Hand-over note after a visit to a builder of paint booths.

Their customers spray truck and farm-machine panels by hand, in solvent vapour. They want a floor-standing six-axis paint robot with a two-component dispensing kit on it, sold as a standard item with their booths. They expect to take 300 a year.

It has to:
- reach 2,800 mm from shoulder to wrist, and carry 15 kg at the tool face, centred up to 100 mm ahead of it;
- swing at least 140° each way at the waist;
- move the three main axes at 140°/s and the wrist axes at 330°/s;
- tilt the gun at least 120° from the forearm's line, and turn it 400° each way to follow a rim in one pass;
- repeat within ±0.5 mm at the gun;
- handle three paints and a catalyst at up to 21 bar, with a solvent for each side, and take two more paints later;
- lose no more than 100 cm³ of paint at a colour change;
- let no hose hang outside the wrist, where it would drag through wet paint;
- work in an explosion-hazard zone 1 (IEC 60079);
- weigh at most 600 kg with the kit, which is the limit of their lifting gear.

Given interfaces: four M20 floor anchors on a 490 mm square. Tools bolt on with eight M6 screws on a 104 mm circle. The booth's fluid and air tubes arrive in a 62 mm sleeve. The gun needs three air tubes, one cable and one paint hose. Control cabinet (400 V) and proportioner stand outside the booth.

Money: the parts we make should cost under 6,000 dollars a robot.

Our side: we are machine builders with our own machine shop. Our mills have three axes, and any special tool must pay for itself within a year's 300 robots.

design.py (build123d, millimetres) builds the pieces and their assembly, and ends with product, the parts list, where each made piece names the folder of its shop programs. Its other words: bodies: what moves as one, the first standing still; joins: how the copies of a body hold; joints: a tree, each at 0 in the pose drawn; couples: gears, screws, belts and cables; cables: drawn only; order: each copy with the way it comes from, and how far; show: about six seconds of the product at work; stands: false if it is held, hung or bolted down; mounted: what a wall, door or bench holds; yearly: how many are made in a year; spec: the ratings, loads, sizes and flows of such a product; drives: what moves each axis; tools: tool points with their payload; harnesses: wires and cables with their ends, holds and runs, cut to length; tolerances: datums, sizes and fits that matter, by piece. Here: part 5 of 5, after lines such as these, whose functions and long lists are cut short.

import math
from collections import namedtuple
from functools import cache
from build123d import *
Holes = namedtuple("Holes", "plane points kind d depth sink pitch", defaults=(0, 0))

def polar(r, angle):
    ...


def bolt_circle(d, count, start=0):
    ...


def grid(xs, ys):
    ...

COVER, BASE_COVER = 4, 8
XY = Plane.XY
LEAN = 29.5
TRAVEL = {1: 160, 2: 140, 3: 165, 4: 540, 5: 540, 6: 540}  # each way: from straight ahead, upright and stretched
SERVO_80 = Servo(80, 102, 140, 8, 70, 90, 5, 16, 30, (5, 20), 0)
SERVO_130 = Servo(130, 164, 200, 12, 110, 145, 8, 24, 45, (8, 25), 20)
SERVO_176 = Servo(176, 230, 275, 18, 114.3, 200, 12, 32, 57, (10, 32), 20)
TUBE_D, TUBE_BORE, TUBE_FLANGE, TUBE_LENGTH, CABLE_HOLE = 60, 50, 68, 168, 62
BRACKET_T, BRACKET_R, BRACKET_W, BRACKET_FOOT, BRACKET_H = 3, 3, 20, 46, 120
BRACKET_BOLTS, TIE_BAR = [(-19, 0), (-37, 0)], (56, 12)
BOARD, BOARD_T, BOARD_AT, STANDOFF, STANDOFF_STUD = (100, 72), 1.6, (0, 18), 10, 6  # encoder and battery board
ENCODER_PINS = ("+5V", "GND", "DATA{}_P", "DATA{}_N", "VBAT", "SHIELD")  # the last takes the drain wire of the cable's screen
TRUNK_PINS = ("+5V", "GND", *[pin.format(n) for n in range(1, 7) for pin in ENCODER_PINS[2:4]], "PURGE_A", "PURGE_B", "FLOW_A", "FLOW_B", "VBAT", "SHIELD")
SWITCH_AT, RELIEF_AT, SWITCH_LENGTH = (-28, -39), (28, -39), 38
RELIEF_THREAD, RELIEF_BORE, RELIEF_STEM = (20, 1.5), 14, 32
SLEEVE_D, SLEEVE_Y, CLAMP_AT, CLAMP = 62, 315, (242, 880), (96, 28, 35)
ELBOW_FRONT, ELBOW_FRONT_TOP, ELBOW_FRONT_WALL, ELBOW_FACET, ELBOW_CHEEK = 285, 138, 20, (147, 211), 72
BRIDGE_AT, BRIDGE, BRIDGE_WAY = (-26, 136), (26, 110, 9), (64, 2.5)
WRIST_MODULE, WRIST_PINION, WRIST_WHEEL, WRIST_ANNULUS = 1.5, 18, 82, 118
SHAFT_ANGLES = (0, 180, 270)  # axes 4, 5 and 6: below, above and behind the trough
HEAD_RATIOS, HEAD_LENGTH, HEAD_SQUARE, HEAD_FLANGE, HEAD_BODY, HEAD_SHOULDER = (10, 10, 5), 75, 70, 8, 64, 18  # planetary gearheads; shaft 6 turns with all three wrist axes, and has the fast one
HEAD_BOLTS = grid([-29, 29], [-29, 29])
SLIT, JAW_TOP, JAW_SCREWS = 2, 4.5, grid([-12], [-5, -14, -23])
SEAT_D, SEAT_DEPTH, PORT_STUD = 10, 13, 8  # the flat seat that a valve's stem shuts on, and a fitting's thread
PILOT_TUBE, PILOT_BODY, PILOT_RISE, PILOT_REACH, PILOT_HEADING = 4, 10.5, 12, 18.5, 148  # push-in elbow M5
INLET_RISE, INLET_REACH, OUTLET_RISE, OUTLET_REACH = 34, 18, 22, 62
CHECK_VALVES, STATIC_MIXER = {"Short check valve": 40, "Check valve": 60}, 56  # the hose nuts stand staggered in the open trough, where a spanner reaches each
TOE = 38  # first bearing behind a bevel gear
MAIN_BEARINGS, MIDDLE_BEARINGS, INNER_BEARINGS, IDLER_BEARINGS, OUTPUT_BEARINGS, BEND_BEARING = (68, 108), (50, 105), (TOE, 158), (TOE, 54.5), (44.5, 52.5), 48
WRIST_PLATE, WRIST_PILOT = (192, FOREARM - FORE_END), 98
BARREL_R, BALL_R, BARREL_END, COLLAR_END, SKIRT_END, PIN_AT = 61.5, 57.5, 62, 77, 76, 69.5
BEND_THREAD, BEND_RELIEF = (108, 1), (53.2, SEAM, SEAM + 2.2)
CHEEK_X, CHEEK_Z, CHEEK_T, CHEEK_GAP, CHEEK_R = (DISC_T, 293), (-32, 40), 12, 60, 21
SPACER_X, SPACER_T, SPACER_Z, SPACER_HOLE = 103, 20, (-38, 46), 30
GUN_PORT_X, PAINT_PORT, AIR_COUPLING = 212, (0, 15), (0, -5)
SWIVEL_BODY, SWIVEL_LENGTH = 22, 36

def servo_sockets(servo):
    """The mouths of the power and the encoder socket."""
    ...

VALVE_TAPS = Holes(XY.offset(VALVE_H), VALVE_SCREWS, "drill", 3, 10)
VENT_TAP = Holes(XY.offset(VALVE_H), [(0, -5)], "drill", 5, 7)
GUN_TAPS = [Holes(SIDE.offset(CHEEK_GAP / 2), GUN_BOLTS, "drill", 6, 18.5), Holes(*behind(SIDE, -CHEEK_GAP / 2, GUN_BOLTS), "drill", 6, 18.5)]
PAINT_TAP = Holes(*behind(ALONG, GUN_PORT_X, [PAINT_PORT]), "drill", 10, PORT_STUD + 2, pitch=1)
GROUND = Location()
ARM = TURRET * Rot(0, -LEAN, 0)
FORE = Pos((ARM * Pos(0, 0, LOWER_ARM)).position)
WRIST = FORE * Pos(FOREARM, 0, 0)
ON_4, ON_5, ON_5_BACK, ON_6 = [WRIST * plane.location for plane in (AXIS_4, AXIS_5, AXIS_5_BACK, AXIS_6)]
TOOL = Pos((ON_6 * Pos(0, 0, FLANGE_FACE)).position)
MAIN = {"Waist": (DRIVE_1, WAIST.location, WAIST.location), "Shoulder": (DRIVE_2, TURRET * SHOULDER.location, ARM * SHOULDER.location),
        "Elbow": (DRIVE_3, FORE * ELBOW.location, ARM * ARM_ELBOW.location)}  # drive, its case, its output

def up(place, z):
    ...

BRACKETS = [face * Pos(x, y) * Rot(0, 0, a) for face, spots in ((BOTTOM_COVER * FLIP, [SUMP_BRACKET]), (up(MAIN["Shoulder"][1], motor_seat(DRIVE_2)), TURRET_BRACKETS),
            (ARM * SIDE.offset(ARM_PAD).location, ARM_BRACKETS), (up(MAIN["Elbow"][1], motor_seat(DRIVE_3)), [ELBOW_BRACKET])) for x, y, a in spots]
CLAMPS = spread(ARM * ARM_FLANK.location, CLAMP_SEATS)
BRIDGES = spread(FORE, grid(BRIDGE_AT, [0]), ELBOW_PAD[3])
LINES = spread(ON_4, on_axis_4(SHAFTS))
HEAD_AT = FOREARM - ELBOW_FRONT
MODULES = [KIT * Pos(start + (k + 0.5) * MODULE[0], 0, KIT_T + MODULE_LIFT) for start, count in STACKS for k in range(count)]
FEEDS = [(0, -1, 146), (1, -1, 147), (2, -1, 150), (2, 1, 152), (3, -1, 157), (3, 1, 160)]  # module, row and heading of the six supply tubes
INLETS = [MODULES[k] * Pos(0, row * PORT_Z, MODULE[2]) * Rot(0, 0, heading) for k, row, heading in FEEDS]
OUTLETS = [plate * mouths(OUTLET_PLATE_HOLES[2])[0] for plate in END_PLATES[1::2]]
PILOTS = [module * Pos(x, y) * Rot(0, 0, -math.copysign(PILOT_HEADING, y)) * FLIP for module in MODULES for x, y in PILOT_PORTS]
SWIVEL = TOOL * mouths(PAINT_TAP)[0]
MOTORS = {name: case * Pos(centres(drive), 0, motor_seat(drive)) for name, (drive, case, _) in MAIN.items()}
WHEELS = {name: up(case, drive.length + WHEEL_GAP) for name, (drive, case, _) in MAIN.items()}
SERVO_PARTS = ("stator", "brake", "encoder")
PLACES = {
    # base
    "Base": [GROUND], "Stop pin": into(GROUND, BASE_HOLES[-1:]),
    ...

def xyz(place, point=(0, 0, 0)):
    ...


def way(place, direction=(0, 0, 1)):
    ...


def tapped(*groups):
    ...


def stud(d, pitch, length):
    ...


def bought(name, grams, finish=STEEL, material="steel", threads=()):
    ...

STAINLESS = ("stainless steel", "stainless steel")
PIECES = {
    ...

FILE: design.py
    "Power socket": bought("heavy-duty panel socket size 16 B with flange gasket, 40 crimp contacts, 500 V 16 A", 260, "grey paint", "aluminium"),
    "Signal socket": bought("M23 signal panel socket, 19 pins, thread M20 x 1.5", 45, "nickel", "brass", stud(20, 1.5, 14)),
    "Purge union": bought("push-in bulkhead union M14 x 1, 6 mm tube, 10 bar", 22, "nickel", "brass", stud(14, 1, 18)),
    "Purge nozzle": bought("purge air nozzle with three side ports, push-in for 6 mm tube, mounting stud M5", 12, "brass", "brass", stud(5, 0.8, 6)),
    "Pressure switch": bought("differential pressure switch 2 to 20 mbar, 24 V, plus port at the side, reference port M10 x 1 with flame arrester", 75, "nickel", "brass", stud(10, 1, BASE_COVER)),
    "Relief valve": bought("purge relief valve with flame arrester and flow switch, 300 l/min at 20 mbar, 24 V, M20 x 1.5", 170, "nickel", "brass", stud(*RELIEF_THREAD, BASE_COVER)),
    "Standoff": bought("hexagon standoff M3 x 10, male and female", 2, "nickel", "brass", stud(3, 0.5, STANDOFF_STUD) + tapped(Holes(XY.offset(STANDOFF), [(0, 0)], "drill", 3, 7.5))),
    # The valves' stems and the gun's needle move inside their units, and are drawn shut
    "Colour valve": bought("colour change valve with its seals, spring closed, air-piloted through its foot, 21 bar, M14 x 1", 60, "#28282a plastic", "stainless steel", stud(14, 1, 6) + tapped(VALVE_TAPS, VENT_TAP)),
    "Valve vent": bought("breather of the colour valve's spring room, M5 stud", 4, "nickel", "brass", stud(5, 0.8, 4)),
    "Pilot elbow": bought("push-in elbow M5, 4 mm tube, swivelling, 10 bar", 5, "nickel", "brass", stud(5, 0.8, 4)),
    **{name: bought(text + ", M10 x 1 with sealing ring, 21 bar", grams, *STAINLESS, stud(10, 1, PORT_STUD)) for name, text, grams in (
        ("Inlet elbow", "swivel elbow fitting for 10 mm tube", 40), ("Outlet elbow", "swivel elbow with hose coupling", 65), ("Port cap", "capped tube fitting", 20),
        ("Short check valve", "short check valve with hose coupling", 40), ("Check valve", "check valve with hose coupling", 55), ("Static mixer", "static mixer tube with hose coupling", 70))},
    "Spray gun": bought("automatic electrostatic air spray gun with 60 degree manifold, 21 bar, fluid port and mounting inserts earthed by its cable", 1200, "#2c2c2e plastic", "acetal", tapped(*GUN_TAPS, PAINT_TAP)),
    **{f"Paint swivel {part}": bought("live rotary union for paint, M10 x 1 with sealing ring, for 6 mm hose, 21 bar", grams, *STAINLESS, threads)
       for part, grams, threads in (("body", 22, stud(10, 1, PORT_STUD)), ("spindle", 15, ()))},
}
for name, male in (("Bend gear", True), ("Bend hub", False)):
    PIECES[name]["threads"] = [{"male": male, "d": BEND_THREAD[0], "pitch": BEND_THREAD[1], "from": [0, 0, SKIRT_END], "to": [0, 0, BEND_RELIEF[2]]}]


def copies(*names):
    """Every copy of these pieces."""
    return [f"{name}-{k + 1}" for name in names for k in range(len(PLACES[name]))]


def some(name, first, last=None):
    return [f"{name}-{k}" for k in range(first, (last or first) + 1)]


def nth(k, *names):
    return [f"{name}-{k}" for name in names]


def gearhead(k, *parts):
    """Parts of the gearhead on the k-th wrist shaft; the third is the fast one."""
    return nth(k, *[f"Gearhead {part}" for part in parts]) if k < 3 else nth(1, *[f"Fast gearhead {part}" for part in parts])


def servo_case(name, k):
    return nth(k, *[f"{name} {part}" for part in SERVO_PARTS])


def jaw_screws(k):
    return some("Coupling screw", len(JAW_SCREWS) * (k - 1) + 1, len(JAW_SCREWS) * k)


def brackets(first, last):
    return some("Cable bracket", first, last) + some("Cable bracket screw", 2 * first - 1, 2 * last)


MAIN_PARTS = {"Waist": ("Main servo", "Motor pinion", "Centre wheel", 1), "Shoulder": ("Shoulder servo", "Shoulder pinion", "Shoulder wheel", 1),
              "Elbow": ("Main servo", "Motor pinion", "Centre wheel", 2)}
WRIST_PINIONS = ("Long pinion-1", "Medium pinion-1", "Short pinion-1")
WRIST_GEARS = ("Internal gear-1", "Middle gear-1", "Inner gear-1")
KIT_PIECES = ("Valve plate", "Mixer plate", "Plate screw", "Valve manifold", "Stack head plate", "Stack outlet plate", "Stack foot screw", "Long tie screw", "Short tie screw", "Manifold seal",
              "Gallery plug", "Colour valve", "Valve screw", "Valve vent", "Pilot elbow", "Inlet elbow", "Port cap", "Outlet elbow", "Mix manifold", "Mixer clamp", "Mixer screw", *CHECK_VALVES, "Static mixer")
BODIES = {
    "base": ["Base-1"],
    "turret": copies("Turret", "Turret ring", "Turret screw", "Turret gasket", "Turret cover", "Turret cover screw", "Waist reducer case", "Waist case screw", "Shoulder reducer case",
                     "Shoulder case screw", "Shoulder servo screw", "Waist case seal", "Shoulder case seal", "Shoulder servo seal", "Shoulder stop", "Shoulder stop screw", "Shoulder buffer", "Waist buffer")
    + servo_case("Main servo", 1) + servo_case("Shoulder servo", 1) + some("Main servo screw", 1, 4) + some("Main servo seal", 1) + some("Tube seal", 1, 2)
    + some("Screw plug", 1, 4) + some("Dowel", 1, 2) + ["Reducer dowel-2", "Reducer dowel-4"] + brackets(2, 3),
    "lower arm": copies("Lower arm", "Arm gasket", "Arm cover", "Arm cover screw", "Rating plate", "Index block", "Index block screw", "Sleeve clamp", "Sleeve clamp screw",
                        *[f"{name} {part}" for name in ("Shoulder", "Elbow") for part in ("reducer output", "output screw", "output washer", "output seal")]) + some("Cable tube", 2, 3) + brackets(4, 7)
    + nth(3, "Earth lock washer", "Earth screw") + ["Reducer dowel-3", "Reducer dowel-5"],

    "forearm": copies("Forearm", "Elbow housing", "Elbow gasket", "Elbow cover", "Elbow cover screw", "Purge nozzle", "Hose bridge", "Hose bridge screw", "Drive plate", "Drive plate screw", "Elbow reducer case",
                      "Elbow case screw", "Gearhead case", "Fast gearhead case", "Gearhead screw", "Wrist servo stator", "Wrist servo brake", "Wrist servo encoder", "Wrist servo screw", "Forearm screw", "Handhole gasket",
                      "Handhole cover", "Handhole screw", "Wrist plate", "Wrist cone", "Nose ring", "Main spacer", "Main seal", "Main bearing outer", "Cone screw", "Nose ring screw",
                      "Pinion cartridge", "Cartridge screw", "Pinion bearing outer", "Pinion seal", "Bore seal", "Elbow case seal", "Elbow stop", "Elbow stop screw", "Elbow buffer", *KIT_PIECES)
    + ["Reducer dowel-6"] + some("Grease plug", 1, 2) + servo_case("Main servo", 2) + some("Main servo screw", 5, 8)
    + some("Main servo seal", 2) + some("Tube seal", 3) + some("Screw plug", 5, 7) + some("Dowel", 3, 8) + brackets(8, 8) + some("Pinion bearing rollers", 1, 3),
    "wrist 1": copies("First wrist housing", "Main bearing inner", "Middle bearing outer", "Middle spacer", "Wear ring", "Gear hub", "Internal gear", "Internal gear screw", "Bend bearing outer",
                      "Bend retainer", "Bend seal", "Retainer seal", "Retainer screw") + some("Gear dowel", 1, 8) + some("Grease plug", 3, 4) + some("Liner elbow", 1) + some("Liner seal", 1, 2),
    "wrist 2": copies("Second wrist housing", "Bend gear", "Bend bearing inner", "Bend hub", "Bend hub screw", "Lock pin", "Bearing cap", "Bearing cap screw", "Flange seal")
    + some("Small bearing outer", 3, 6) + some("Gear dowel", 9, 10) + some("Grease plug", 5, 6) + nth(2, "Liner elbow", "Large shim") + some("Liner seal", 3, 4),
    "flange": copies("Tool flange", "Output gear", "Output liner", "Tool flange screw", "Tool dowel", "Bracket disc", "Bracket disc screw", "Cheek root screw", "Bracket cheek", "Bracket spacer",
                     "Spray gun", "Paint swivel body", "Cheek washer", "Cheek screw") + some("Small bearing inner", 5, 6) + some("Small shim", 5, 6) + some("Sleeve dowel", 3, 4)
    + nth(4, "Earth lock washer", "Earth screw"),
    "swivel spindle": ["Paint swivel spindle-1"],
    "middle sleeve": copies("Middle sleeve", "Middle gear", "Middle gear screw", "Gear spacer", "Middle bearing inner") + some("Small bearing outer", 1, 2) + some("Large shim", 1) + some("Gear dowel", 11, 12),
    "inner sleeve": copies("Inner sleeve", "Inner gear", "Inner gear screw", "Sleeve liner") + some("Small bearing inner", 1, 2) + some("Small shim", 1, 2) + some("Sleeve dowel", 1, 2),
    "idler": copies("Idler gear", "Idler ring gear", "Idler pin", "Idler liner") + some("Small bearing inner", 3, 4) + some("Small shim", 3, 4),
    "rollers 5": ["Pinion bearing rollers-4"], "front rollers 6": ["Pinion bearing rollers-5"], "rear rollers 6": ["Pinion bearing rollers-6"],
}


def hinge(name, on, moves, place, direction=(0, 0, 1), **more):
    return {"name": name, "type": "hinge", "on": on, "moves": moves, "at": xyz(place), "axis": way(place, direction), **more}


def couple(follows, drive, ratio, between, **more):
    return {"follows": follows, "drive": drive, "ratio": ratio, "between": between, **more}


OUTWARD = (0, 0, -1)  # on axis 4, toward the tool
ELBOW_BEND = 90 + LEAN
JOINTS = [
    hinge("axis 1", "base", "turret", MAIN["Waist"][1], range=[-TRAVEL[1], TRAVEL[1]]),
    hinge("axis 2", "turret", "lower arm", MAIN["Shoulder"][1], range=[LEAN - TRAVEL[2], LEAN + TRAVEL[2]]),
    hinge("axis 3", "lower arm", "forearm", MAIN["Elbow"][1], range=[-ELBOW_BEND - TRAVEL[3], TRAVEL[3] - ELBOW_BEND]),
    hinge("axis 4", "forearm", "wrist 1", up(ON_4, MAIN_BEARINGS[0]), OUTWARD, range=[-TRAVEL[4], TRAVEL[4]]),
    hinge("axis 5", "wrist 1", "wrist 2", up(ON_5, BEND_BEARING), range=[-TRAVEL[5], TRAVEL[5]]),
    hinge("axis 6", "wrist 2", "flange", up(ON_6, OUTPUT_BEARINGS[1]), range=[-TRAVEL[6], TRAVEL[6]]),
    hinge("middle sleeve", "wrist 1", "middle sleeve", up(ON_4, MIDDLE_BEARINGS[0]), OUTWARD, range=[-TRAVEL[5], TRAVEL[5]]),
    hinge("inner sleeve", "middle sleeve", "inner sleeve", up(ON_4, TOE), OUTWARD, range=[-TRAVEL[6], TRAVEL[6]]),
    hinge("idler", "wrist 2", "idler", up(ON_5, TOE), range=[-TRAVEL[6], TRAVEL[6]]),
    hinge("paint swivel", "flange", "swivel spindle", up(SWIVEL, SWIVEL_BODY / 2), slack=True),  # turned by the hose on it
]
SPUR, ANNULAR = -WRIST_WHEEL / WRIST_PINION, WRIST_ANNULUS / WRIST_PINION
COUPLES = [couple("middle sleeve", "axis 5", 1, ["Middle sleeve-1", "Bend gear-1"]), couple("idler", "axis 6", 1, ["Idler ring gear-1", "Output gear-1"]),
           couple("inner sleeve", "idler", 1, ["Inner sleeve-1", "Idler gear-1"])]
JOINS = [["Stop pin-1", "Base-1", "press"], ["Rating plate-1", "Arm cover-1", "glue"], ["Idler gear-1", "Idler ring gear-1", "press"], ["Gear hub-1", "Internal gear-1", "press"]]
JOINS += [[copy, seat, "press"] for group, seat in (
    (["Tube seal-1"], "Turret ring-1"), (some("Dowel", 1, 2) + ["Tube seal-2"], "Turret-1"), (some("Dowel", 3, 4) + ["Tube seal-3"], "Elbow housing-1"),
    (some("Dowel", 5, 8), "Forearm-1"), (copies("Pinion cartridge", "Bore seal"), "Wrist plate-1"), (copies("Tool dowel"), "Tool flange-1"), (copies("Idler pin"), "Idler ring gear-1"),
    (["Main seal-1"], "Nose ring-1"), (["Bend seal-1"], "Bend retainer-1"), (["Flange seal-1"], "Bearing cap-1"), (copies("Main bearing outer"), "Wrist cone-1"),
    (some("Gear dowel", 1, 6), "Gear hub-1"), (some("Gear dowel", 7, 8), "First wrist housing-1"), (some("Gear dowel", 9, 10) + copies("Lock pin"), "Second wrist housing-1"),
    (some("Small bearing outer", 1, 2) + some("Gear dowel", 11, 12), "Middle sleeve-1"), (some("Sleeve dowel", 1, 2), "Inner sleeve-1"),
    (some("Small bearing outer", 3, 4), "Bend gear-1"), (some("Sleeve dowel", 3, 4), "Output gear-1")) for copy in group]
# The sliding bearing rings get retaining compound once the meshes are shimmed
JOINS += [[copy, seat, "glue"] for group, seat in (
    (copies("Main bearing inner", "Middle bearing outer", "Wear ring"), "First wrist housing-1"), (copies("Middle bearing inner"), "Middle sleeve-1"),
    (some("Small bearing inner", 1, 2), "Inner sleeve-1"), (some("Small bearing inner", 3, 4), "Idler gear-1"), (some("Small bearing inner", 5, 6), "Output gear-1"),
    (some("Small bearing outer", 5, 6), "Second wrist housing-1"), (copies("Shoulder buffer"), "Shoulder stop-1"), (copies("Elbow buffer"), "Elbow stop-1")) for copy in group]
DRIVES = []
for n, ((name, (drive, case, _)), link, rated, peak) in enumerate(zip(MAIN.items(), ("turret", "turret", "forearm"), (1090, 3136, 980), (3270, 7840, 2450)), 1):
    servo, pinion, wheel, k = MAIN_PARTS[name]
    BODIES[f"wheel {n}"] = [f"{name} reducer input-1", f"{wheel}-{k}"] + some("Wheel screw", 6 * n - 5, 6 * n)
    BODIES[f"rotor {n}"] = nth(k, f"{servo} rotor", f"{servo} key", pinion) + some("Pinion set screw", n)
    JOINTS += [hinge(f"wheel {n}", link, f"wheel {n}", WHEELS[name]), hinge(f"rotor {n}", link, f"rotor {n}", MOTORS[name])]
    COUPLES += [couple(f"wheel {n}", f"axis {n}", drive.ratio if name == "Waist" else -drive.ratio, [f"{name} reducer input-1", f"{name} reducer output-1"], unit=True),
                couple(f"rotor {n}", f"wheel {n}", -drive.wheel / drive.pinion, nth(k, pinion, wheel))]
    JOINS += [[f"Cable tube-{n}", f"{name} reducer output-1", "glue"],
              [f"Reducer dowel-{2 * n - 1}", f"{name} reducer output-1", "press"], [f"Reducer dowel-{2 * n}", f"{name} reducer case-1", "press"]]
    DRIVES.append({"joint": f"axis {n}", "by": nth(k, f"{servo} stator", f"{servo} rotor"), "rated": rated, "peak": peak, "speed": 160, "brake": True})
# The wrist axes are coupled: shaft 5 turns with axes 4 and 5, shaft 6 with all three. Each share is a hinge of its own on the
# shaft's line, and the floating roller sets of its bearings stand between the shares. Rotors 5 and 6 turn with their whole shafts,
# but a couple follows one share only. The roller sets carry no torque, and roll at their own speed
SHARES = (["shaft 4"], ["rollers 5", "shaft 5"], ["front rollers 6", "rear rollers 6", "shaft 6"])
for k, (shares, rated, peak, speed) in enumerate(zip(SHARES, (140, 95, 45), (260, 180, 70), (375, 430, 545)), 1):
    n = k + 3
    BODIES[f"shaft {n}"] = [WRIST_PINIONS[k - 1]] + gearhead(k, "output") + nth(k, "Drive tube", "Shaft coupling", "Shaft key") + nth(n, "Shaft coupling", "Shaft key") + jaw_screws(k) + jaw_screws(n)
    BODIES[f"rotor {n}"] = nth(k, "Wrist servo rotor") + gearhead(k, "input") + some("Shaft key", k + 6)
    for leader, on, moves in zip(("axis 4", "middle sleeve", "inner sleeve"), ["forearm", *shares], shares):
        JOINTS.append(hinge(moves, on, moves, up(LINES[k - 1], WRIST_PLATE[1]), OUTWARD))
        COUPLES.append(couple(moves, leader, SPUR if k > 1 else ANNULAR, [WRIST_PINIONS[k - 1], WRIST_GEARS[k - 1]]))
    JOINTS.append(hinge(f"rotor {n}", "forearm", f"rotor {n}", up(LINES[k - 1], HEAD_AT + HEAD_LENGTH), OUTWARD))
    COUPLES.append(couple(f"rotor {n}", f"shaft {n}", HEAD_RATIOS[k - 1], gearhead(k, "input", "output"), unit=True))
    JOINS += [[f"Drive tube-{k}", f"Shaft coupling-{end}", "weld"] for end in (k, n)]  # TIG, all round
    JOINS += [[f"Shaft coupling-{k}", WRIST_PINIONS[k - 1], "clamp"], [f"Shaft coupling-{n}", *gearhead(k, "output"), "clamp"], [f"Pinion seal-{k}", f"Pinion cartridge-{k}", "press"]]
    JOINS += [[f"Pinion bearing outer-{i}", f"Pinion cartridge-{k}", "glue"] for i in (2 * k - 1, 2 * k)]
    DRIVES.append({"joint": f"axis {n}", "by": nth(k, "Wrist servo stator", "Wrist servo rotor"), "rated": rated, "peak": peak, "speed": speed, "brake": True,
                   **({"with": f"axis {n - 1}"} if k > 1 else {})})  # motor 6 turns with axis 4 too


# ---- Order of assembly
def place_of(copy):
    name, _, k = copy.rpartition("-")
    return PLACES[name][int(k) - 1]


def put(what, direction=None, travel=60):
    what = [what] if isinstance(what, str) else what
    return {"put": what, "from": list(direction), "travel": travel} if direction else {"put": what}


def fit(what, travel=60, side=1):
    """Copies that come along the z of the first one's place."""
    what = [what] if isinstance(what, str) else what
    return put(what, way(place_of(what[0]), (0, 0, side)), travel)


def each(what, travel=40):
    return [fit(copy, travel) for copy in what]


def led(copy, *moves):
    """A copy that takes several straight moves, given from its place outward."""
    return {"put": [copy], "path": [[round(v, 1) for v in move] for move in moves]}


def sidled(what, lift, axis, aside):
    """Screws in a corner: drawn out, then taken away from an axis."""
    spots = [(axis.inverse() * place_of(copy)).position for copy in what]
    return [led(copy, Vector(way(place_of(copy))) * lift, way(axis, Vector(spot.X, spot.Y).normalized() * aside)) for copy, spot in zip(what, spots)]


def gearhead_screw_steps(k):
    out = Vector(polar(1, SHAFT_ANGLES[k - 1]))
    return [led(copy, (-20, 0, 0), way(ON_4, out * math.copysign(20, out.dot(Vector(bolt)))), (-150, 0, 0)) for copy, bolt in zip(some("Gearhead screw", 4 * k - 3, 4 * k), HEAD_BOLTS)]


def group(name, steps, direction=None, travel=60, path=None):
    return [{"group": name, "steps": steps}, {"put": ["@" + name], "path": path} if path else put("@" + name, direction, travel)]


def bearing(name, k, travel=60, side=1):
    return fit(nth(k, f"{name} outer", f"{name} rollers" if name == "Pinion bearing" else f"{name} inner"), travel, side)


def bracket_steps(first, last):
    return [step for k in range(first, last + 1) for step in (fit(f"Cable bracket-{k}", 400), fit(some("Cable bracket screw", 2 * k - 1, 2 * k)))]


def gearcase_steps(n):
    return [fit(f"Tube seal-{n}", 400, -1), fit(some("Screw plug", 2 * n - 1, 2 * n))]


def reducer_steps(name, n):
    _, _, wheel, k = MAIN_PARTS[name]
    steps = [put(nth(1, *[f"{name} reducer {part}" for part in ("case", "output", "input")])), *[fit(dowel, 80, -1) for dowel in some("Reducer dowel", 2 * n - 1, 2 * n)],
             fit(f"{wheel}-{k}"), fit(some("Wheel screw", 6 * n - 5, 6 * n)), fit(f"Cable tube-{n}", 200, -1), fit(f"{name} output seal-1", 20, -1), fit(f"{name} case seal-1", 150)]
    stop = [fit(f"{name} stop-1"), fit(copies(f"{name} stop screw"), 100), fit(copies(f"{name} buffer"))] if MAIN[name][0].stop else []
    return [*group(f"{name} reducer", steps, way(MAIN[name][1], (0, 0, -1)), 250), fit(copies(f"{name} case screw"), 100), *stop]


def output_steps(name, travel):
    return [fit(copies(f"{name} output {part}"), travel) for part in ("washer", "screw")]


def elbow_steps(k, inlet, outlet):
    """A liner elbow comes in through one bore, and then sideways into the liner that stands in the other."""
    return group(f"liner elbow {k}", [put(f"Liner elbow-{k}"), *each(some("Liner seal", 2 * k - 1, 2 * k), 20)], path=[way(outlet, (0, 0, -11)), way(inlet, (0, 0, 170))])


def drive_line_steps(k):
    """The shaft is clamped to its gearhead on the bench. Its front hub is drawn up through the handhole, once the pinion is in it."""
    shaft = [put(f"Drive tube-{k}"), fit(f"Shaft coupling-{k}", 30, -1), fit(f"Shaft coupling-{k + 3}", 30, -1), fit(jaw_screws(k))]
    return [*group(f"gearhead {k + 3}", [put(gearhead(k, "case", "output", "input")), fit(f"Shaft key-{k + 3}"), *group(f"drive shaft {k + 3}", shaft, X),
                                        fit(jaw_screws(k + 3))], BACK, 950), *gearhead_screw_steps(k)]


def servo_steps(name, n, screw_path=(), **how):
    servo, pinion, _, k = MAIN_PARTS[name]
    steps = [put(servo_case(servo, k) + [f"{servo} rotor-{k}"]), fit(f"{servo} key-{k}", 100), fit(f"{pinion}-{k}", 70, -1), fit(f"Pinion set screw-{n}", 100), fit(f"{servo} seal-{k}", 70, -1)]
    bolts = some(f"{servo} screw", 4 * k - 3, 4 * k)
    return [*group(f"{name} motor", steps, **how), {"put": bolts, "path": screw_path} if screw_path else fit(bolts)]


X, Y, Z, BACK, NEAR, DOWN = (1, 0, 0), (0, 1, 0), (0, 0, 1), (-1, 0, 0), (0, -1, 0), (0, 0, -1)
BEND_STEPS = [
    *group("bend gears", [put("Bend gear-1"), fit("Large shim-2"), bearing("Bend bearing", 1), bearing("Small bearing", 3, 40, -1), bearing("Small bearing", 4),
                          *group("idler", [put("Idler gear-1"), fit("Small shim-3")], way(ON_5, DOWN), 70), fit("Small shim-4"),
                          fit("Idler liner-1", 80), fit("Idler ring gear-1", 50, -1), *each(copies("Idler pin"))], way(ON_5), 80),
    *group("bend retainer", [put("Bend retainer-1"), fit("Bend seal-1", 20, -1), fit("Retainer seal-1", 20, -1)], way(ON_5)), fit(copies("Retainer screw")),
    *group("second housing", [put("Second wrist housing-1"), fit(some("Gear dowel", 9, 10)), fit("Bend hub-1", 40, -1), fit(copies("Bend hub screw"))], way(ON_5), 100), *each(copies("Lock pin")),
    *elbow_steps(2, ON_6, ON_5_BACK),
    *group("output", [put("Output gear-1"), fit(some("Sleeve dowel", 3, 4)), fit("Small shim-5"), bearing("Small bearing", 5), bearing("Small bearing", 6), fit("Small shim-6"), fit("Output liner-1")], X, 80),
    *group("bearing cap", [put("Bearing cap-1"), put("Flange seal-1", X)], X), fit(copies("Bearing cap screw")),
    *group("tool flange", [put("Tool flange-1"), fit(copies("Tool dowel"))], X, 40), fit(copies("Tool flange screw"))]
WRIST_STEPS = [
    put("First wrist housing-1"), fit("Wear ring-1", 80), fit(some("Gear dowel", 7, 8)), *BEND_STEPS, *elbow_steps(1, ON_4, ON_5),
    *group("sleeves", [put("Middle sleeve-1"), fit(some("Gear dowel", 11, 12)), fit("Large shim-1", 140), bearing("Middle bearing", 1, 140), fit("Middle spacer-1", 140), bearing("Middle bearing", 2, 90),
                       bearing("Small bearing", 1, 40, -1), bearing("Small bearing", 2), *group("inner sleeve", [put("Inner sleeve-1"), fit(some("Sleeve dowel", 1, 2)), fit("Small shim-1", 150)], X, 170),
                       fit("Small shim-2"), fit("Sleeve liner-1", 170)], BACK, 120),
    *group("cone", [put("Wrist cone-1"), bearing("Main bearing", 2, 80, -1), fit("Main spacer-1", 70, -1), bearing("Main bearing", 1, 40, -1), fit("Nose ring-1", 40, -1),
                    fit(copies("Nose ring screw")), fit("Main seal-1", 30, -1)], BACK, 140),
    *group("internal gear", [put("Gear hub-1"), fit("Internal gear-1"), *each(some("Gear dowel", 1, 6))], BACK, 120), fit(copies("Internal gear screw"), 120),
    fit("Gear spacer-1", 120), fit("Middle gear-1"), fit(copies("Middle gear screw")), fit("Inner gear-1"), fit(copies("Inner gear screw"))]
PINION_STEPS = [put("Wrist plate-1"), fit("Bore seal-1"), *[step for k in (1, 2, 3) for step in (
    fit(f"Pinion cartridge-{k}"), fit(some("Cartridge screw", 4 * k - 3, 4 * k), 80), bearing("Pinion bearing", 2 * k - 1, 30, -1), bearing("Pinion bearing", 2 * k), fit(f"Pinion seal-{k}", 20, -1))]]
FOREARM_STEPS = [
    put("Forearm-1"), fit(some("Dowel", 5, 6)), fit(some("Dowel", 7, 8)), put("Drive plate-1", BACK), fit(some("Forearm screw", 1, 6)), *[step for k in (1, 2, 3) for step in drive_line_steps(k)],
    *[step for k in (1, 2, 3) for step in (*group(f"wrist motor {k + 3}", [put(servo_case("Wrist servo", k) + [f"Wrist servo rotor-{k}"]), fit(f"Shaft key-{k + 6}")], BACK, 200),
                                           fit(some("Wrist servo screw", 4 * k - 3, 4 * k), 200))],
    *group("wrist plate", PINION_STEPS, X, 120), fit(some("Forearm screw", 7, 12)),
    *[step for k, pinion in enumerate(WRIST_PINIONS, 1) for step in group(f"pinion {k + 3}", [put(pinion), fit(f"Shaft key-{k}", 20)], X, 130)],
    *group("wrist", WRIST_STEPS, X, 120), *sidled(copies("Cone screw"), 20, ON_4, 150), *each(copies("Grease plug")),
    fit(copies("Handhole gasket")), fit(copies("Handhole cover")), fit(copies("Handhole screw"))]


def module_steps(k):
    return group(f"valve module {k}", [put(f"Valve manifold-{k}"), put(some("Manifold seal", 2 * k - 1, 2 * k), X), *each(some("Gallery plug", 2 * k - 1, 2 * k) + some("Pilot elbow", 2 * k - 1, 2 * k)),
                                      fit(some("Colour valve", 2 * k - 1, 2 * k)), fit(some("Valve screw", 4 * k - 3, 4 * k)), fit(some("Valve vent", 2 * k - 1, 2 * k)),
                                      *each([f"Inlet elbow-{i + 1}" for i, feed in enumerate(FEEDS) if feed[0] == k - 1] + [f"Port cap-{k}"] * (k < 3))], BACK)


def stack_steps(n, modules, ties):
    plug, seal = 2 * len(MODULES) + 3 * n, 2 * (len(MODULES) + n)
    head = [put(f"Stack head plate-{n}"), *each(some("Gallery plug", plug - 2, plug - 1)), put(some("Manifold seal", seal - 1, seal), X)]
    return group(f"valve stack {n}", [put(f"Stack outlet plate-{n}"), fit(f"Gallery plug-{plug}"), fit(f"Outlet elbow-{n}"), *[step for k in modules for step in module_steps(k)],
                                     *group(f"stack head {n}", head, BACK), fit(copies(ties), 150)], NEAR)


# The harnesses are tied as the links go on, and the grease rooms filled before their plugs close; the order lays the cables in one step
ORDER = [
    *group("pedestal", [
        put("Base-1"), fit("Stop pin-1", 80), *each(nth(2, "Earth lock washer", "Earth screw"), 220),
        *group("waist", [put("Turret ring-1"), *gearcase_steps(1), *group("turret", [put("Turret-1"), fit(some("Dowel", 1, 2))], Z, 100), fit(copies("Turret screw"), 120),
                         *reducer_steps("Waist", 1), *each(copies("Waist buffer"))], Z, 150), *output_steps("Waist", 260),
        fit("Connector gasket-1"), fit("Bottom gasket-1"), *group("bottom cover", [put("Bottom cover-1"), *bracket_steps(1, 1)], DOWN, 160), fit(copies("Bottom cover screw"))]),
    *gearcase_steps(2), *reducer_steps("Shoulder", 2), led("Cable bracket-2", (0, 100, 0), (100, 0, 0), (0, 300, 0)), fit(some("Cable bracket screw", 3, 4)),
    *bracket_steps(3, 3), *servo_steps("Shoulder", 2, direction=Y, travel=450), *servo_steps("Waist", 1, [[0, 0, 240], [0, 450, 0]], path=[[0, 0, 110], [0, 450, 0]]),
    *group("lower arm", [put("Lower arm-1"), *each(nth(3, "Earth lock washer", "Earth screw"), 180), *bracket_steps(4, 7),
                         fit("Index block-1"), fit(copies("Index block screw"))], NEAR, 250),
    *output_steps("Shoulder", 160),
    *group("elbow", [put("Elbow housing-1"), *gearcase_steps(3), *reducer_steps("Elbow", 3), fit("Screw plug-7"), *servo_steps("Elbow", 3, path=[[0, 100, 0], [70, 0, 0], [0, 250, 0]]),
                     *bracket_steps(8, 8), fit("Purge nozzle-1", 250), fit(some("Dowel", 3, 4)), fit(copies("Hose bridge")), fit(copies("Hose bridge screw"))], Y, 150),
    *output_steps("Elbow", 250), *group("forearm", FOREARM_STEPS, X, 300), *sidled(copies("Drive plate screw"), 40, ON_4, 150),
    *group("connector plate", [put("Connector plate-1"), *each(["Signal socket-1", "Purge union-1", "Earth lock washer-1", "Earth screw-1", "Power socket-1"], 70),
                               fit(copies("Power socket screw"))], BACK),  # its sockets are wired in front of the window
    fit(copies("Connector plate screw")), fit("Service gasket-1"),
    *group("service cover", [put("Service cover-1"), *each(["Pressure switch-1", "Relief valve-1"]), fit(copies("Standoff")), fit("Encoder board-1"), fit(copies("Board screw"))], Y, 100),
    fit(copies("Service cover screw")), fit("Turret gasket-1", 150), fit("Turret cover-1", 150), fit(copies("Turret cover screw"), 120),
    fit("Arm gasket-1"), fit("Arm cover-1"), fit(copies("Arm cover screw")), fit("Rating plate-1"), put("Elbow gasket-1", Y), put("Elbow cover-1", Y), fit(copies("Elbow cover screw")),
    *group("mixer", [put("Mix manifold-1"), *each(["Gallery plug-15", *copies("Check valve", "Short check valve", "Static mixer")]), fit("Mixer plate-1"), fit("Mixer clamp-1"), fit("Mixer screw-1")],
           path=[[-60, 0, 0], [0, -120, 0]]), fit(some("Plate screw", 7, 10)),
    *group("gun bracket", [put("Bracket disc-1"), *each(nth(4, "Earth lock washer", "Earth screw")), put(copies("Bracket cheek"), X), fit(copies("Cheek root screw")), put("Bracket spacer-1", Z, 120),
                           *each(some("Cheek washer", 1, 4) + some("Cheek screw", 1, 4))], X),
    fit(copies("Bracket disc screw"), 30), *group("gun", [put("Spray gun-1"), fit(nth(1, "Paint swivel body", "Paint swivel spindle"))], X, 150),
    *each(some("Cheek washer", 5, 8) + some("Cheek screw", 5, 8)),
    *group("valve plate", [put("Valve plate-1"), *stack_steps(1, (3, 2, 1), "Long tie screw"), *stack_steps(2, (4,), "Short tie screw"), fit(copies("Stack foot screw"))], NEAR),
    fit(some("Plate screw", 1, 6)), fit(some("Sleeve clamp", 1, 2)), fit(some("Sleeve clamp", 3, 4), 60, -1), fit(copies("Sleeve clamp screw"), 100),
]


# ---- Wiring. The drives, the stop circuit, the safety monitor that reads the encoders of axes 1 to 3, and the fuse of each supply stand in the controller's cabinet; the cables end at the connector plate.
# Motor supply: six inverters of 400 V, by the power socket. Axes 1 and 3 take 6.5 A (20 peak) on AWG16, axis 2 takes 12 A (36 peak)
#   on AWG14, axes 4 to 6 take 2 A (6 peak) on AWG20. Each motor has an earth wire of its own, which also earths the casting
#   that it is bolted to; base and lower arm have theirs, and the connector plate has a screw for the booth's earth.
# Brake supply: 24 V, 4 A, by the power socket; one switched pair to each brake, dropped by the stop circuit with the inverters.
# Encoder supply: 5 V, 0.6 A, by the signal socket and J7 of the encoder board; J1 to J6 carry it, an RS-485 pair and the back-up
#   cell's 3.4 V to each encoder on a screened cable. The board bonds all screens to the base through its standoffs.
# Purge: air enters by the union, is led to the elbow, flows back through the castings and leaves by the relief valve. The valve's flow
#   switch on J9 proves five changes of air; after that the differential switch on J8 lets the cabinet power the drives
#   only while the castings stand above the booth's pressure.
def end(copy, by, place, point=(0, 0, 0), out=Z, row=X, **more):
    return {"on": copy, "by": by, "at": xyz(place, point), "out": way(place, out), "row": way(place, row), **more}


def spot(place, point, along, **more):
    return {"at": xyz(place, point), "along": way(place, Vector(along).normalized()), **more}


def tie(k, bundle, side=1):
    """On one wing of a bracket's tie bar."""
    return spot(BRACKETS[k - 1], (bundle / 2, side * (TIE_BAR[0] + BRACKET_W) / 4, BRACKET_H - TIE_BAR[1] / 2), Y, tie=f"Cable bracket-{k}")


def braided(*run):
    return {"via": list(run), "cover": "braid"}


def via(place, *points):
    return [xyz(place, point) for point in points]


def through_tube(name, way_in=1):
    return via(MAIN[name][2], *[(0, 0, z) for z in (-10, TUBE_LENGTH / 2, TUBE_LENGTH)][::way_in])


SERVO_PLACES = [(MAIN_PARTS[name][0], MAIN_PARTS[name][3], drive.servo, MOTORS[name]) for name, (drive, _, _) in MAIN.items()]
SERVO_PLACES += [("Wrist servo", k, SERVO_80, up(line, HEAD_AT + HEAD_LENGTH)) for k, line in enumerate(LINES, 1)]
MOTOR_WIRE = {SERVO_80: ("AWG20", 2, 0.4), SERVO_130: ("AWG16", 6.5, 0.8), SERVO_176: ("AWG14", 12, 1.1)}  # size, amps of a phase and of the brake
CORE_COLOURS = ("red", "black", "blue", "white", "orange", "green")
CABLE_ENDS = {"power": end("Power socket-1", "ferrule", PLACES["Power socket"][0], (0, 0, -22), DOWN,
                          pins={str(k): xyz(PLACES["Power socket"][0], (x, y, -22)) for k, (x, y) in enumerate(grid(range(-27, 28, 6), range(-9, 10, 6)), 1) if k <= 38}),  # crimp contacts
             "earth": end("Earth screw-2", "ring M6", PLACES["Earth screw"][1], out=BACK, row=Z),
             "arm earth": end("Earth screw-3", "ring M6", PLACES["Earth screw"][2], out=X, row=Z),
             "purge": end("Purge union-1", "fitting", PLACES["Purge union"][0], (0, 0, -18), DOWN),
             "nozzle": end("Purge nozzle-1", "fitting", PLACES["Purge nozzle"][0], (0, 0, 22))}
MOTOR_WIRES = [["PE", "power.37", "earth.1", "AWG14 green-yellow PTFE 600 V"], ["PE", "power.38", "arm earth.1", "AWG16 green-yellow PTFE flex 600 V"]]
ENCODER_CABLES = []
for n, (name, k, servo, place) in enumerate(SERVO_PLACES, 1):
    power, signal = [place * mouth.location for mouth in servo_sockets(servo)]
    size, amps, brake_amps = MOTOR_WIRE[servo]
    CABLE_ENDS[f"motor {n}"] = end(f"{name} {'brake' if servo.socket else 'encoder'}-{k}", "M23 6" if servo.socket else "Mini-Fit 2x3", power, keyed="numbered sleeve and length")
    CABLE_ENDS[f"encoder {n}"] = end(f"{name} encoder-{k}", "M17 8" if servo.socket else "Micro-Fit 2x3", signal, keyed="numbered sleeve and length")
    CABLE_ENDS[f"board {n}"] = {"board": "Encoder board-1", "ref": f"J{n}", "keyed": "numbered sleeve"}
    leads = [(f"U{n}", f"{size} brown", amps), (f"V{n}", f"{size} black", amps), (f"W{n}", f"{size} grey", amps), ("PE", f"{size} green-yellow", 0),
             (f"BRAKE{n}+", "AWG22 red", brake_amps), (f"BRAKE{n}-", "AWG22 blue", brake_amps)]
    MOTOR_WIRES += [[net, f"power.{6 * n - 6 + pin}", f"motor {n}.{pin}", wire + " PTFE flex 600 V", load] for pin, (net, wire, load) in enumerate(leads, 1)]
    ENCODER_CABLES.append({"kind": "3x2x0.14 screened robot cable, twisted pairs", "d": 4.6, "from": f"board {n}", "to": f"encoder {n}",
                           "cores": [[net.format(n), str(pin), str(pin), colour, 0.1] for pin, (net, colour) in enumerate(zip(ENCODER_PINS, CORE_COLOURS), 1)]})
BY_SHOULDER = MAIN["Shoulder"][1]
ARM_HARNESS = {
    "name": "Arm", "after": "Drive plate screw-9", "ends": CABLE_ENDS, "wires": MOTOR_WIRES,
    "cables": [*ENCODER_CABLES, {"kind": "blue PU hose", "d": 6, "from": "purge", "to": "nozzle"}],
    "holds": {"sockets": spot(GROUND, (-168, 5, 130), X), "board": spot(GROUND, (0, 185, 140), NEAR), "base": tie(1, 21, -1),
              "waist": spot(GROUND, (-161, -15, 640), (-0.22, 0, 1)), "turret": tie(2, 19), "shoulder": tie(3, 17, -1), **{f"arm {k}": tie(k + 3, 17) for k in (1, 2, 3, 4)},
              "elbow": spot(BRACKETS[7], (8.5, 0, BRACKET_H - TIE_BAR[1] - 10), Z, tie="Cable bracket-8"), "wrist": spot(FORE, (0, 62, -35.5), Y)},
    "runs": [["power", 100, "sockets"], ["power", 215, "earth"], ["purge", 140, "sockets"], *[[f"board {n}", length, "board"] for n, length in enumerate((90, 85, 90, 90, 80, 90), 1)],
             braided("board", 400, [-40, 135, 140], [-150, 125, 145], [-212, 80, 145], [-212, 30, 138], "sockets"),
             braided("sockets", 44, "base", 675, [-50, 4, 140], *through_tube("Waist"), [-32, -8, 478], [-110, -13, 555], "waist", 100, "turret",
                     275, *via(BY_SHOULDER, (40, 132, 275), (-45, 142, 275)), "shoulder", 700, *via(BY_SHOULDER, (-30, 18, 242)),
                     *through_tube("Shoulder", -1), *via(ARM, (0, -355, 40), (0, -372, 130)), "arm 1", 261, "arm 2", 291, "arm 3", 271, "arm 4",
                     660, *via(ARM, (0, -360, 1290), (0, -305, 1375)), *through_tube("Elbow"), "elbow", 39, "wrist"),
             braided("waist", 425, [-172, 18, 676], [-170, 58, 635], [-130, 78, 548], [-50, 85, 509], "motor 1"),
             ["waist", 440, [-184, 18, 682], [-184, 70, 645], [-140, 85, 575], [-50, 85, 548], "encoder 1"],
             braided("turret", 210, *via(BY_SHOULDER, (55, 112, 283), (15, 110, 322)), "motor 2"), ["turret", 280, *via(BY_SHOULDER, (35, 128, 300), (5, 122, 368)), "encoder 2"],
             ["arm 1", 165, *via(ARM, (-10, -368, 355), (-45, -352, 378)), "arm earth"],
             ["wrist", 265, *via(FORE, (18, 105, 0), (22, 80, 52), (12, 10, 64)), "nozzle"],
             braided("wrist", 175, *via(FORE, (5, 95, 10), (5, 75, 65)), "motor 3"), ["wrist", 170, *via(FORE, (-5, 105, 10), (-10, 106, 60)), "encoder 3"],
             braided("wrist", 185, *via(FORE, (-10, 90, -65), (-5, 55, -95), (15, 18, -80)), "motor 4"), ["wrist", 260, *via(FORE, (-20, 100, -70), (-25, 50, -105), (0, -5, -85)), "encoder 4"],
             braided("wrist", 190, *via(FORE, (10, 90, -5), (10, 55, 30), (20, 18, 65)), "motor 5"), ["wrist", 260, *via(FORE, (-15, 100, 0), (-25, 50, 35), (0, -5, 65)), "encoder 5"],
             ["wrist", 80, *via(FORE, (15, 88, -15)), "motor 6"], ["wrist", 240, *via(FORE, (-15, 105, -25), (-40, 95, 10), (-5, 62, 5)), "encoder 6"]]}
PAIR_COLOURS = ("white", "brown", "green", "yellow", "grey", "pink", "blue", "red", "black", "violet")
SOCKET_PINS = bolt_circle(12, 12) + bolt_circle(6, 6) + [(0, 0), polar(8.8, 15)]  # the last is the shell's clamp, for the screen
TRUNK_HARNESS = {
    "name": "Trunk", "after": "Drive plate screw-9",
    "ends": {"board": {"board": "Encoder board-1", "ref": "J7"},
             "socket": end("Signal socket-1", "solder", PLACES["Signal socket"][0], (0, 0, -14), DOWN,
                           pins={str(k): xyz(PLACES["Signal socket"][0], (x, y, -14)) for k, (x, y) in enumerate(SOCKET_PINS, 1)})},
    "runs": [["socket", 510, [-190, -44, 85], [-90, -22, 70], [-10, 80, 80], [14, 190, 100], "board"]],
    "cables": [{"kind": "10x2x0.14 screened cable, twisted pairs", "d": 8.8, "from": "socket", "to": "board",
                "cores": [[net, str(pin), str(pin), colour, 0.6 if pin < 3 else 0.05] for pin, (net, colour) in enumerate(zip(TRUNK_PINS, 2 * PAIR_COLOURS), 1)]}]}
SWITCH_HARNESSES = [{"name": name, "after": "Board screw-1", "ends": {"board": {"board": "Encoder board-1", "ref": ref}, "switch": lead},
                     "runs": [{"via": ["switch", 65, "board"], "cover": "twisted"}],
                     "wires": [[f"{net}_{side}", f"switch.{pin}", f"board.{pin}", "AWG24 blue", 0.02] for pin, side in enumerate("AB", 1)]}
                    for name, net, ref, lead in (("Purge switch", "PURGE", "J8", end("Pressure switch-1", "lead", PLACES["Pressure switch"][0], (0, 0, SWITCH_LENGTH))),
                                                         ("Flow switch", "FLOW", "J9", end("Relief valve-1", "lead", PLACES["Relief valve"][0], (0, 0, -RELIEF_STEM), DOWN)))]
# The gun's cable earths its fluid port, and so the swivel; this lead takes that earth past the plastic cheeks to the wrist
BOND_HARNESS = {
    "name": "Gun bond", "after": "Plate screw-1",
    "ends": {"gun": end("Cheek screw-7", "ring M6", PLACES["Cheek screw"][6], out=BACK, row=Z), "wrist": end("Earth screw-4", "ring M6", PLACES["Earth screw"][3], out=BACK, row=Z)},
    "holds": {"cheek": spot(TOOL, (140, CHEEK_GAP / 2 + CHEEK_T + 1.2, -2), BACK, by="glue", on="Bracket cheek-2")},  # an adhesive clip
    "runs": [["gun", 125, "cheek", 150, *via(TOOL, (95, 48, -4), (55, 52, -22), (28, 52, -32)), "wrist"]], "wires": [["PE", "gun.1", "wrist.1", "AWG16 green-yellow PTFE"]]}

# ---- Hoses of the dispensing kit. The booth's supply sleeve ends over the elbow; from its mouth six fluid tubes go to the valves,
# and eight pilot air tubes reach the valves from behind, through the trough. Atomising, fan and trigger air, the gun's low-voltage cable and
# the mixed paint run free through the hollow wrist; the short paint hose ends in a live swivel, and the others twist along the forearm.
# Each wrist axis turns its whole range, but with these hoses in it the controller keeps the sum of the three within 540 degrees each way;
MOUTH, MOUTH_WAY = (-206, -62, 139), (0.78, 0.36, 0.51)
SUPPLY = {"by": "open", "body": "forearm", "at": xyz(FORE, MOUTH), "out": MOUTH_WAY}  # the tubes go on in the sleeve, and its mouth hangs on them
FEED_WAYS = [(405, -52, 143, -108, 82), (436, -44, 148, -98, 98), (472, -36, 152, -88, 111), (462, -52, 158, -100, 122), (636, -30, 162, -72, 131), (623, -42, 168, -84, 140)]  # length; y and z at two stations
HOSE_HARNESS = {
    "name": "Hose bundle", "after": "Plate screw-1",
    "ends": {"supply": SUPPLY, "gun": end("Spray gun-1", "fitting", TOOL, (GUN_PORT_X, *AIR_COUPLING), BACK, Y),
             **{f"inlet {k}": end(f"Inlet elbow-{k}", "fitting", place, (INLET_REACH, 0, INLET_RISE), X, Y) for k, place in enumerate(INLETS, 1)},
             **{f"pilot {k}": end(f"Pilot elbow-{k}", "fitting", place, (PILOT_REACH, 0, PILOT_RISE), X, Y) for k, place in enumerate(PILOTS, 1)}},
    "holds": {**{f"bridge {k}": spot(place, (0, 0, BRIDGE[2] + 20), X, tie=f"Hose bridge-{k}") for k, place in enumerate(BRIDGES, 1)},
              "brow": spot(FORE, (ELBOW_FRONT - 12, 16, ELBOW_FRONT_TOP + 9), (1, 0, -0.13), by="tape", on="Elbow housing-1"),  # ties on adhesive mounts
              "scoop": spot(FORE, (362, -34.5, 84), DOWN, by="tape", on="Forearm-1"), "pilots": spot(FORE, (400, -27, 4), X)},
    "runs": [["supply", 205, "bridge 1", 162.5, "bridge 2"],
             {"via": ["bridge 2", 295, *via(FORE, (258, 4, 182), (325, -14, 168), (358, -32, 125)), "scoop", 103, *via(FORE, (366, -33, 24)), "pilots"], "cover": "ties"},
             *[["pilots", length, f"pilot {k}"] for k, length in enumerate((64, 62, 105, 105, 145, 145, 330, 330), 1)],
             *[["bridge 2", length, *via(FORE, (256, y0, z0 + 12), (330, y1, z1 + 6)), f"inlet {k}"] for k, (length, y0, z0, y1, z1) in enumerate(FEED_WAYS, 1)],
             ["bridge 2", 152, "brow", 1660, *via(FORE, (312, 6, 140), (338, -28, 116), (342, -38, 64), (345, -32, 5), (400, -5, -15), (700, 10, -14), (1100, 14, -14), (1290, 4, -6)),
              *via(WRIST, (-25, 0, -10), (18, 0, -51), (62, 0, -93)), *via(TOOL, (0, 0, -3), (SPACER_X, 0, -4)), "gun"]],
    "cables": [*[{"kind": "white PFA hose", "d": 10, "from": "supply", "to": f"inlet {k}"} for k in range(1, 7)],
               *[{"kind": "white PU hose", "d": PILOT_TUBE, "from": "supply", "to": f"pilot {k}"} for k in range(1, len(PILOTS) + 1)],
               *[{"kind": kind, "d": d, "from": "supply", "to": "gun"} for kind, d in (("white PU hose", 6), ("white PU hose", 6), ("black robot cable", 6), ("white PU hose", PILOT_TUBE))]]}

PAINT_HARNESS = {
    "name": "Mixed paint hose", "after": "Plate screw-1",
    "ends": {"mixer": end("Static mixer-1", "fitting", PLACES["Static mixer"][0], (0, 0, STATIC_MIXER)), "gun": end("Paint swivel spindle-1", "fitting", SWIVEL, (0, 0, SWIVEL_LENGTH))},
    "runs": [["mixer", 560, *via(WRIST, (-70, -14, 6), (22, -14, -42), (66, -8, -80)), *via(TOOL, (0, -2, 10), (SPACER_X, 0, 9)), "gun"]],
    "cables": [{"kind": "white PFA hose", "d": 6, "from": "mixer", "to": "gun"}]}
ARCHES = {"Colour hose": (550, (611, -70, 119), (646, -72, 149), (706, -75, 157), (790, -85, 139), (854, -75, 94), (922, -55, 39)),
          "Catalyst hose": (468, (788, -68, 129), (818, -60, 172), (866, -58, 185), (916, -66, 167), (945, -74, 124), (957, -72, 59), (972, -50, 16))}
MIXER_HARNESSES = [{"name": name, "after": "Plate screw-1", "runs": [["stack", length, *via(FORE, *points), "mixer"]], "cables": [{"kind": "grey PTFE hose", "d": 9, "from": "stack", "to": "mixer"}],
                    "ends": {"stack": end(f"Outlet elbow-{k}", "fitting", OUTLETS[k - 1], (OUTLET_REACH, 0, OUTLET_RISE), X, Y),
                             "mixer": end(f"{valve}-1", "fitting", PLACES[valve][0], (0, 0, CHECK_VALVES[valve]))}}
                   for k, ((name, (length, *points)), valve) in enumerate(zip(ARCHES.items(), CHECK_VALVES), 1)]
HARNESSES = [ARM_HARNESS, TRUNK_HARNESS, *SWITCH_HARNESSES, BOND_HARNESS, HOSE_HARNESS, *MIXER_HARNESSES, PAINT_HARNESS]


def station(body, place, point, direction):
    return [body, xyz(place, point), way(place, Vector(direction).normalized())]


# The supply sleeve carries the tubes of the hose bundle from the booth's wall. It is drawn as one cable, without them. Only the two clamps
# guide it: its other stations give the shape in which it hangs, and hold nothing
SUPPLY_SLEEVE = {
    "d": SLEEVE_D, "finish": "#343434 rubber",
    "through": [station("base", GROUND, (-1250, 30, SLEEVE_D / 2), X), station("base", GROUND, (-740, 10, SLEEVE_D / 2), (1, -0.25, 0)), station("base", GROUND, (-470, -170, 160), (0.68, -0.5, 0.53)),
                station("turret", GROUND, (-275, -SLEEVE_Y, 450), (0.25, -0.1, 1)), station("turret", GROUND, (-262, -SLEEVE_Y, 680), (-0.06, 0, 1)),
                *[station("lower arm", clamp, (0, 0, CLAMP[2]), Y) for clamp in CLAMPS], station("lower arm", FORE, (-100, -312, -338), (-0.85, 0.08, 0.52)),
                station("forearm", FORE, (-300, -220, -150), (-0.25, 0.42, 0.87)), station("forearm", FORE, (-283, -115, 49), (0.42, 0.42, 0.8)), station("forearm", FORE, MOUTH, MOUTH_WAY)]}

product = {
    "name": "Six-axis paint robot with two-component dispensing kit",
    "yearly": 300,
    "pieces": PIECES, "bodies": BODIES, "joins": JOINS, "joints": JOINTS, "couples": COUPLES, "drives": DRIVES, "order": ORDER, "harnesses": HARNESSES, "cables": [SUPPLY_SLEEVE],
    "tools": [{"on": "Tool flange-1", "at": xyz(TOOL), "payload_kg": 15}],
    "tolerances": {"together": [["Second wrist housing", "Bend hub"], ["Second wrist housing", "Bend gear"], ["Bend hub", "Bend gear"], ["Gear hub", "Internal gear"]]},  # the radial pins' holes
    "stands": False, "mounted": ["Base-1"],
    "spec": {"grams": 530000 + 15000,  # the robot, and an estimate for the dispensing kit
             "mates": [["Tool flange-1", "PCD 104"]], "loads": [{"in": copy, "bar": 21} for copy in nth(1, "Valve manifold", "Mix manifold")]},
    "show": [{"move": {"axis 1": -35, "axis 2": 35, "axis 3": -30, "axis 4": -40, "axis 5": 45, "axis 6": 25}, "seconds": 1.4},
             {"move": {"axis 1": 35, "axis 4": 40, "axis 5": -45, "axis 6": -25}, "seconds": 1.3},
             {"move": {"axis 2": 55, "axis 3": -38}, "seconds": 0.6},
             {"move": {"axis 1": -35, "axis 4": -40, "axis 5": 45, "axis 6": 25}, "seconds": 1.3},
             {"move": {"axis 1": 0, "axis 2": 40, "axis 3": -20, "axis 4": 0, "axis 5": 0, "axis 6": -275}, "seconds": 1},
             {"move": {"axis 6": 275}, "seconds": 1.6},
             {"move": {"axis 2": 0, "axis 3": 0, "axis 6": 0}, "seconds": 1.2}],
}
